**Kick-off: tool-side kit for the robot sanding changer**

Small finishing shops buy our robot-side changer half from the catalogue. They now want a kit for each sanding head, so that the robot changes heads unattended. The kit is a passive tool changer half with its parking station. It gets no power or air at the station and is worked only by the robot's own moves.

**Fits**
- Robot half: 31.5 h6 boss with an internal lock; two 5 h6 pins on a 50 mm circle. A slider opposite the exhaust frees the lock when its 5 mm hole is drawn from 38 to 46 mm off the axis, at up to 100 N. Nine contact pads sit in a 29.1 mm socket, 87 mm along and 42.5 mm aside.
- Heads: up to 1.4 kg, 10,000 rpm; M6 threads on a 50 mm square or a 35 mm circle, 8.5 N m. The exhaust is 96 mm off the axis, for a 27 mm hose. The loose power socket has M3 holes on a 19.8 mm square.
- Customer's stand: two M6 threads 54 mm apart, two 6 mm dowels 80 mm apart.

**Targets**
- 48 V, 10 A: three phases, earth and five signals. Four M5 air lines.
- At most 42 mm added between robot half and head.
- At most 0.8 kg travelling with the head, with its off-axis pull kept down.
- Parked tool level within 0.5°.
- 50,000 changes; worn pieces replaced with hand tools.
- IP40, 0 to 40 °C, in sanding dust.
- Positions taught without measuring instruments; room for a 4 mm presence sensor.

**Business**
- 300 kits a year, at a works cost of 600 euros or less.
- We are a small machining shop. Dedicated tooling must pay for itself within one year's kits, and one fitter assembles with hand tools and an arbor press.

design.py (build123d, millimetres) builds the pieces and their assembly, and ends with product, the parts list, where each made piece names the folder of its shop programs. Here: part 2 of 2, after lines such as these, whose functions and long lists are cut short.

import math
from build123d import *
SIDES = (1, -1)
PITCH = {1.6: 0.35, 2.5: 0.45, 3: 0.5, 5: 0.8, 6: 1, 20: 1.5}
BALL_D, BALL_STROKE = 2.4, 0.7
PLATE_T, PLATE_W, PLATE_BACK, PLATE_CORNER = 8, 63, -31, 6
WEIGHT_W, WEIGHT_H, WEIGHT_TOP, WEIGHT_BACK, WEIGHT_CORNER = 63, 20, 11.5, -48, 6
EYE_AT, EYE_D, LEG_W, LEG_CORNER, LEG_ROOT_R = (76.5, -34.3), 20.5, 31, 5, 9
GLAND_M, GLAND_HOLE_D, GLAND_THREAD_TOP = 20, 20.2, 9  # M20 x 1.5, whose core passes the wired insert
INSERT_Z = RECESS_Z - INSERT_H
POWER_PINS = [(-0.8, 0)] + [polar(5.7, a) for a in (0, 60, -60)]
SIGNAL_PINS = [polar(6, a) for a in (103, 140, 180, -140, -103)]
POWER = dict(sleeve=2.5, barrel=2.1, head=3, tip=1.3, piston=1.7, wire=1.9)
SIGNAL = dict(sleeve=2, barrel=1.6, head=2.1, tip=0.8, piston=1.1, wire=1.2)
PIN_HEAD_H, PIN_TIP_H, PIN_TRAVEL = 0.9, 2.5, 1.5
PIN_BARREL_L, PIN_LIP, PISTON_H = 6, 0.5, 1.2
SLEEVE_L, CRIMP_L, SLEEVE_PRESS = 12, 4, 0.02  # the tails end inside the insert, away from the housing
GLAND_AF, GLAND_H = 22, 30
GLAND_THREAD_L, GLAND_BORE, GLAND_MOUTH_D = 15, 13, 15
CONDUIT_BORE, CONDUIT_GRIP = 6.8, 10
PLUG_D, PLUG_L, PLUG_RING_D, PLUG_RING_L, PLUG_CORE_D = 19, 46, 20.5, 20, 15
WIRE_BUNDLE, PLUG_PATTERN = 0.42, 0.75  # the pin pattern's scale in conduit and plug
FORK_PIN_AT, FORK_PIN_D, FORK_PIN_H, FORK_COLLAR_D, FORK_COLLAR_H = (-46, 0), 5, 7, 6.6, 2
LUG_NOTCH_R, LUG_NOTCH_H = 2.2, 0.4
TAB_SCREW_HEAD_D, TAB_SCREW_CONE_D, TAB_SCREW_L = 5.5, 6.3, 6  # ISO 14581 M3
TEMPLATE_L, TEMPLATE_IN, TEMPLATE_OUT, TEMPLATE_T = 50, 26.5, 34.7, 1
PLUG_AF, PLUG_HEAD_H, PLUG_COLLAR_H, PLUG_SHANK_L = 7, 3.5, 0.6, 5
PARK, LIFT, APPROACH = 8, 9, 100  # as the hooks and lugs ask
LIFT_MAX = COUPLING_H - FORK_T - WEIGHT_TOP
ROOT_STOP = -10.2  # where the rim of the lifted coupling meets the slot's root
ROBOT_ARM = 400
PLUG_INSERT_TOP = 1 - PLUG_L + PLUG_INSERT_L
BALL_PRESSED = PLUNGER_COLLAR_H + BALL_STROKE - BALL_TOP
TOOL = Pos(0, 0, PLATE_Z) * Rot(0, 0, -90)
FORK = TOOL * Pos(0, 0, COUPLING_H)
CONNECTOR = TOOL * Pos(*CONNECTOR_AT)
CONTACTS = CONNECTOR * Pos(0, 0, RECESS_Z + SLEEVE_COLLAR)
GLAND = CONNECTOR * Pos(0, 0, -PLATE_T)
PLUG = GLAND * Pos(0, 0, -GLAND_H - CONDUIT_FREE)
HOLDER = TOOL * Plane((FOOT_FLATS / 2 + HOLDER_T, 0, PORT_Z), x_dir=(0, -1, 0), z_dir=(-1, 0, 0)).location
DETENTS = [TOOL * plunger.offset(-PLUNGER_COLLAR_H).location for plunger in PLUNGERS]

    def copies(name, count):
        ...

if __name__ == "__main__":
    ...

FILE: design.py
    def at(place, x=0, y=0, z=0):
        return [round(v, 3) for v in (place * Pos(x, y, z)).position]

    def normal(place):
        return [round(v) for v in Plane(place).z_dir]

    def swing(lift, x=0):
        return round(math.degrees(lift / (ROBOT_ARM - x)), 3)

    def thread(d, start, end, male=False):
        return {"male": male, "d": d, "pitch": PITCH[d], "from": start, "to": end}

    def made(folder, material, finish, **more):
        return {"folder": folder, "material": material, "finish": finish, **more}

    def bought(name, material, finish, **more):
        return {"bought": name, "material": material, "finish": finish, **more}

    def wire(pin, size, finish):
        x, y = pin
        way = [(1, CONTACTS, CRIMP_L - SLEEVE_L), (1, CONNECTOR, INSERT_Z - 1), (WIRE_BUNDLE, GLAND, -4), (WIRE_BUNDLE, GLAND, -GLAND_H), (WIRE_BUNDLE, PLUG, -CONDUIT_GRIP - 2), (PLUG_PATTERN, PLUG, PLUG_INSERT_TOP)]
        return {"d": size["wire"], "finish": finish, "through": [["tool", at(place, x * spread, y * spread, z), DOWN] for spread, place, z in way]}

    UP, DOWN, OUT, BACK = [0, 0, 1], [0, 0, -1], [0, -1, 0], [0, 1, 0]
    ANODISED, GOLD = "#17181a anodised aluminium", "gold"
    DETENT_NAME = "press-in ball spring plunger 3 mm, 1.8 to 3.5 N"
    POWER_NAME, SIGNAL_NAME = "spring contact pin 48 V 10 A, push-in, 3 N", "spring contact pin 48 V 2 A, screw-in M1.6, 1 N"
    GLAND_NAME, PLUG_NAME = "cable gland M20x1.5, long thread, clamps 6 to 12 mm", "M17 quick-lock plug, 4 + 5 poles, 14 A"
    pins = [f"{kind} pin %s-{k + 1}" for kind, places in (("Power", POWER_PINS), ("Signal", SIGNAL_PINS)) for k in range(len(places))]
    sleeves = copies("Power receptacle", 4) + copies("Signal receptacle", 5)
    tabs = ["Tab right-2", "Tab right-1", "Tab left-1", "Tab left-2"]  # the one at each detent
    spares = ["Dust seal-1", "Port plug-5", "Port plug-6", "Port seal-5", "Port seal-6"]
    contacts = [f"contact {k + 1}" for k in range(len(pins))]

    product = {
        "name": "Passive robot tool changer, tool-side kit with parking fork, size 63",
        "yearly": 300,
        "part_of": "robot sanding cell (robot-side changer half, sanding head, fork stand)",
        "pieces": {
            "Fork plate": made("fork_plate", "aluminium 6061-T6", ANODISED),
            "Fork pin": made("fork_pin", "stainless steel 420", "stainless steel"),
            "Tab left": made("tab_left", "acetal (POM)", "black plastic"),
            "Tab right": made("tab_right", "acetal (POM)", "black plastic"),
            "Teaching template": made("template", "resin", "white plastic"),
            # this alloy doesn't crack under the steady stress round ring and bushes
            "Coupling body": made("coupling_body", "aluminium 6061-T6", ANODISED),
            "Lock ring": made("lock_ring", "stainless steel 420", "stainless steel"),
            "Locating bush": made("locating_bush", "stainless steel 420", "stainless steel"),
            "Counterweight": made("counterweight", "stainless steel 303", "stainless steel"),
            "Cable holder": made("cable_holder", "aluminium 7075-T6", ANODISED),
            # this alloy bears the head screws' small heads, up to 380 MPa at 8.5 N m
            "Tool plate": made("tool_plate", "aluminium 7075-T6", ANODISED),
            "Connector housing": made("connector_housing", "aluminium 6061-T6", ANODISED),
            "Contact insert": made("contact_insert", "PBT-GF30 V0", "grey plastic"),
            "Fork pin screw": {"bought": "ISO4762 M3x6", "finish": "stainless steel"},
            "Tab screw": bought("ISO 14581 M3x6 countersunk hexalobular screw", "stainless steel 304", "stainless steel", threads=[thread(3, [0, 0, (3 - TAB_SCREW_CONE_D) / 2], [0, 0, -TAB_SCREW_L], True)]),
            "Coupling screw": {"bought": "ISO4762 M5x30", "finish": "stainless steel"},
            "Counterweight screw": {"bought": "ISO4762 M5x16", "finish": "stainless steel"},
            "Holder screw": {"bought": "ISO4762 M5x10", "finish": "stainless steel"},
            # these go into the sanding head's own threads
            "Head screw": bought("socket cap screw M6x8, small head 9 mm", "bolt steel 23MnB4", "blackened steel", hosted=True, threads=[thread(6, [0, 0, 0], [0, 0, -8], True)]),
            "Insert screw": {"bought": "ISO4762 M2.5x5", "finish": "blackened steel"},
            "Dowel": {"bought": "ISO2338 6x20", "finish": "stainless steel"},
            "Clocking pin": {"bought": "ISO2338 2.5x12", "finish": "stainless steel"},
            "Plunger body": bought(DETENT_NAME, "stainless steel 303", "stainless steel"),
            "Plunger ball": bought(DETENT_NAME, "stainless steel 420", "stainless steel"),
            "Port plug": bought("hexagon blanking plug M5", "brass C360", "nickel", threads=[thread(5, [0, 0, 0], [0, 0, -PLUG_SHANK_L], True)]),
            "Port seal": bought("sealing washer M5, 5 x 8 x 0.8", "rubber NBR", "black rubber"),
            "Nose seal": {"bought": "ORING 26x1.5", "finish": "black rubber"},
            "Dust seal": {"bought": "ORING 24x3", "finish": "black rubber"},
            "Power receptacle": bought("crimp receptacle with collar and knurled barb for a push-in spring contact, 10 A", "brass C360", GOLD),
            "Power pin barrel": bought(POWER_NAME, "brass C360", GOLD),
            "Power pin plunger": bought(POWER_NAME, "brass C360", GOLD),
            "Signal receptacle": bought("crimp receptacle with collar and knurled barb for a screw-in spring contact, 2 A", "brass C360", GOLD, threads=[thread(1.6, [0, 0, 0], [0, 0, -PIN_BARREL_L - 1])]),
            "Signal pin barrel": bought(SIGNAL_NAME, "brass C360", GOLD, threads=[thread(1.6, [0, 0, 0], [0, 0, -PIN_BARREL_L], True)]),
            "Signal pin plunger": bought(SIGNAL_NAME, "brass C360", GOLD),
            # the grams of gland and plug are estimates
            "Conduit gland": bought(GLAND_NAME, "brass C360", "nickel", grams=40, threads=[thread(GLAND_M, [0, 0, 0], [0, 0, GLAND_THREAD_L], True)]),
            "Gland sleeve": bought(GLAND_NAME, "rubber NBR", "black rubber"),
            "Conduit": bought("corrugated conduit 10 mm", "PA6", "black plastic", flexible=True),
            "Plug body": bought(PLUG_NAME, "zinc", "nickel", grams=30),
            "Plug sleeve": bought(PLUG_NAME, "rubber NBR", "black rubber"),
            "Plug insert": bought(PLUG_NAME, "PBT-GF30", "black plastic", grams=5),
            "Plug ring": bought(PLUG_NAME, "zinc", "nickel", grams=15),
        },
        "bodies": {
            "fork": ["Fork plate-1"],
            "tool": ["Coupling body-1", "Lock ring-1", *copies("Locating bush", 2), *copies("Plunger body", 4), *copies("Port seal", 4), *copies("Port plug", 4),
                     "Counterweight-1", *copies("Counterweight screw", 2), "Cable holder-1", *copies("Holder screw", 2),
                     "Tool plate-1", *copies("Dowel", 2), *copies("Coupling screw", 4), *copies("Head screw", 4),
                     "Connector housing-1", "Clocking pin-1", "Nose seal-1", "Contact insert-1", "Insert screw-1", *sleeves, *[pin % "barrel" for pin in pins],
                     "Conduit gland-1", "Gland sleeve-1", "Conduit-1", "Plug body-1", "Plug sleeve-1", "Plug insert-1"],
            **{f"ball {k + 1}": [f"Plunger ball-{k + 1}"] for k in range(4)},
            **{name: [pin % "plunger"] for name, pin in zip(contacts, pins)},
            "plug ring": ["Plug ring-1"],
            **{f"template {k}": [f"Teaching template-{k}"] for k in (1, 2)},
        },
        "joins": [
            *[[piece, "Coupling body-1", "press"] for piece in ["Lock ring-1", *copies("Locating bush", 2), *copies("Plunger body", 4)]],
            *[[piece, "Tool plate-1", "press"] for piece in [*copies("Dowel", 2), "Clocking pin-1"]],
            *[[sleeve, "Contact insert-1", "press"] for sleeve in sleeves],
            # a light push fit, from which a worn pin is pulled by hand
            *[[f"Power pin barrel-{k + 1}", f"Power receptacle-{k + 1}", "press"] for k in range(4)],
            ["Conduit-1", "Gland sleeve-1", "clamp"],
            ["Conduit-1", "Plug sleeve-1", "clamp"],
        ],
        "joints": [
            # Parking: in along the slot, down onto the lugs, and back into the hooks.
            # The slide's ends hold for the lifted tool; lowered, it runs only from the gate's wall at -8.5 to the hooks' ends at 0.7
            {"name": "dock", "type": "turn-slide", "on": "fork", "moves": "tool", "at": at(FORK, x=ROBOT_ARM), "axis": OUT, "about": [1, 0, 0], "range": {"slide": [ROOT_STOP, APPROACH], "turn": [0, swing(LIFT_MAX, WEIGHT_BACK)]},
             "after": {"dock.slide": -PARK, "dock.turn": swing(LIFT)}, "comes_out": True, "holds_by": ["Plunger ball-3", "Tab left-1"]},
            *[{"name": f"detent {k + 1}", "type": "slide", "on": "tool", "moves": f"ball {k + 1}", "at": at(place), "axis": normal(place), "range": [BALL_PRESSED - BALL_STROKE, BALL_PRESSED]}
              for k, place in enumerate(DETENTS)],
            # each pin's own spring returns its plunger, which keeps no setting
            *[{"name": name, "type": "slide", "on": "tool", "moves": name, "at": at(CONTACTS, *place), "axis": DOWN, "range": [0, PIN_TRAVEL], "holds_by": [pin % "plunger", pin % "barrel"]}
              for name, pin, place in zip(contacts, pins, POWER_PINS + SIGNAL_PINS)],
            {"name": "plug ring", "type": "hinge", "on": "tool", "moves": "plug ring", "at": at(PLUG, z=PLUG_RING_L - PLUG_L), "axis": UP},
            *[{"name": f"template {k}", "type": "slide", "on": "fork", "moves": f"template {k}", "at": at(FORK, y=side * TEMPLATE_OUT), "axis": UP, "range": [0, 50], "loose": True}
              for k, side in zip((1, 2), SIDES)],
        ],
        "stops": [{"joint": "dock.slide", "at": ROOT_STOP, "between": ["Coupling body-1", "Fork plate-1"]},
                  {"joint": "dock.turn", "at": 0, "between": ["Coupling body-1", "Tab left-1"]},
                  {"joint": "dock.turn", "at": swing(LIFT_MAX, WEIGHT_BACK), "between": ["Counterweight-1", "Fork plate-1"]}],
        "followers": [{"joint": f"detent {k + 1}", "between": [f"Plunger ball-{k + 1}", tab], "toward": 1} for k, tab in enumerate(tabs)],
        # One rail passes through, 48 V and 10 A from the cell's drive, which fuses it and cuts it for a change. The kit has no drive, board or sensor of its own.
        # Earth, beside the insert screw, and the motor's three phases take the large pins in wire of 1 mm2, the head's five signals the small ones in 0.25 mm2
        "cables": [*[wire(pin, POWER, f"{colour} plastic") for pin, colour in zip(POWER_PINS, ("brown", "green", "black", "grey"))],
                   *[wire(pin, SIGNAL, f"{colour} plastic") for pin, colour in zip(SIGNAL_PINS, ("red", "blue", "white", "yellow", "orange"))]],
        # The head shakes every joint, so all screws go in with medium thread lock: M6 at 8.5 N m, M5 at 4, the fork pin's at 1, the insert's at 0.5, the tabs' at 0.15.
        "order": [
            {"group": "fork", "steps": [
                {"put": ["Fork plate-1"]},
                {"put": ["Fork pin-1", *tabs], "from": UP, "travel": 15},
                {"put": copies("Tab screw", 8), "from": UP, "travel": 15},
                {"put": ["Fork pin screw-1"], "from": DOWN, "travel": 15}]},
            {"group": "coupling", "steps": [
                {"put": ["Coupling body-1"]},
                {"put": ["Lock ring-1"], "from": DOWN, "travel": 35},
                {"put": copies("Locating bush", 2), "from": UP, "travel": 15},
                *[step for k, place in enumerate(DETENTS) for step in (
                    {"put": [f"Plunger body-{k + 1}", f"Plunger ball-{k + 1}"], "from": normal(place), "travel": 15},
                    {"put": [f"Port seal-{k + 1}"], "from": normal(place), "travel": 15},
                    {"put": [f"Port plug-{k + 1}"], "from": normal(place), "travel": 15})],
                {"put": ["Cable holder-1"], "from": OUT, "travel": 15},
                {"put": copies("Holder screw", 2), "from": OUT, "travel": 20},
                {"put": ["Counterweight-1"], "from": BACK, "travel": 30},
                {"put": copies("Counterweight screw", 2), "from": BACK, "travel": 30}]},
            # Insert, wires, gland, conduit and plug are wired and tested as one lead, which goes in and comes out from below, insert first.
            {"group": "contacts", "steps": [
                {"put": ["Contact insert-1"]},
                # each is crimped to its wire first, and the wire is threaded ahead of it
                {"put": sleeves, "from": UP, "travel": 20},
                *[{"put": [pin % "barrel", pin % "plunger"], "from": UP, "travel": 12} for pin in pins]]},
            {"put": ["Tool plate-1"]},
            {"put": [*copies("Dowel", 2), "Clocking pin-1"], "from": UP, "travel": 15},
            {"put": ["Connector housing-1"], "from": UP, "travel": 20},
            {"put": ["Nose seal-1"], "from": UP, "travel": 15},
            {"put": ["@contacts"], "from": DOWN, "travel": 45},
            {"put": ["Insert screw-1"], "from": OUT, "travel": 15},
            {"put": ["Conduit gland-1", "Gland sleeve-1"], "from": DOWN, "travel": 20},
            {"put": ["Conduit-1"], "from": DOWN, "travel": 20},
            {"put": ["Plug body-1", "Plug sleeve-1", "Plug insert-1", "Plug ring-1"], "from": DOWN, "travel": 12},
            {"put": copies("Head screw", 4), "from": UP, "travel": 20},
            {"put": ["@coupling"], "from": UP, "travel": 25},
            {"put": copies("Coupling screw", 4), "from": UP, "travel": 40},
            {"put": ["@fork"], "path": [[0, -PARK, 0], [0, 0, -LIFT], [0, APPROACH, 0]],
             "aside": {f"Plunger ball-{k + 1}": [-v * LUG_NOTCH_H for v in normal(place)] for k, place in enumerate(DETENTS)}},
            {"put": copies("Teaching template", 2), "from": UP, "travel": 15},
            {"put": spares, "from": UP, "travel": 10},
        ],
        "show": [
            {"move": {"template 1": 50, "template 2": 50, "plug ring": 90}, "seconds": 0.5},
            {"move": {name: PIN_TRAVEL for name in contacts}, "seconds": 0.4},
            {"move": {"dock.slide": -PARK}, "seconds": 0.6},
            {"move": {"dock.turn": swing(LIFT)}, "seconds": 0.5},
            {"move": {"dock.slide": APPROACH}, "seconds": 1.3},
            {"move": {"dock.slide": -PARK}, "seconds": 1.3},
            {"move": {"dock.turn": 0}, "seconds": 0.5},
            {"move": {"dock.slide": 0}, "seconds": 0.6},
            {"move": {name: 0 for name in contacts}, "seconds": 0.4},
        ],
        "tools": [{"on": "Tool plate-1", "at": at(TOOL, z=-PLATE_T), "payload_kg": 1.4}],
        "carries": [{"on": copies("Head screw", 4), "newtons": 14}],
        "stands": False,
        "mounted": ["Fork plate-1"],
        "beside": spares,
        "spec": {"grams": 855, "volts": 48, "ip": 40, "celsius": [0, 40], "rpm": 10000, "mates": [["Coupling body-1", "PCD 50"], ["Tool plate-1", "holes 50"], ["Tool plate-1", "PCD 35"]],
                 # the nine contacts' springs, the plug as it is pushed home, and the slider on the fork's pin
                 "loads": [{"on": "Contact insert-1", "newtons": 17, "way": DOWN},
                           {"on": "Cable holder-1", "newtons": 40, "way": BACK, "at": at(HOLDER, *EYE_AT)},
                           {"on": "Fork pin-1", "newtons": 100, "way": OUT, "at": at(FORK, *FORK_PIN_AT, FORK_PIN_H - 1)}]},
    }
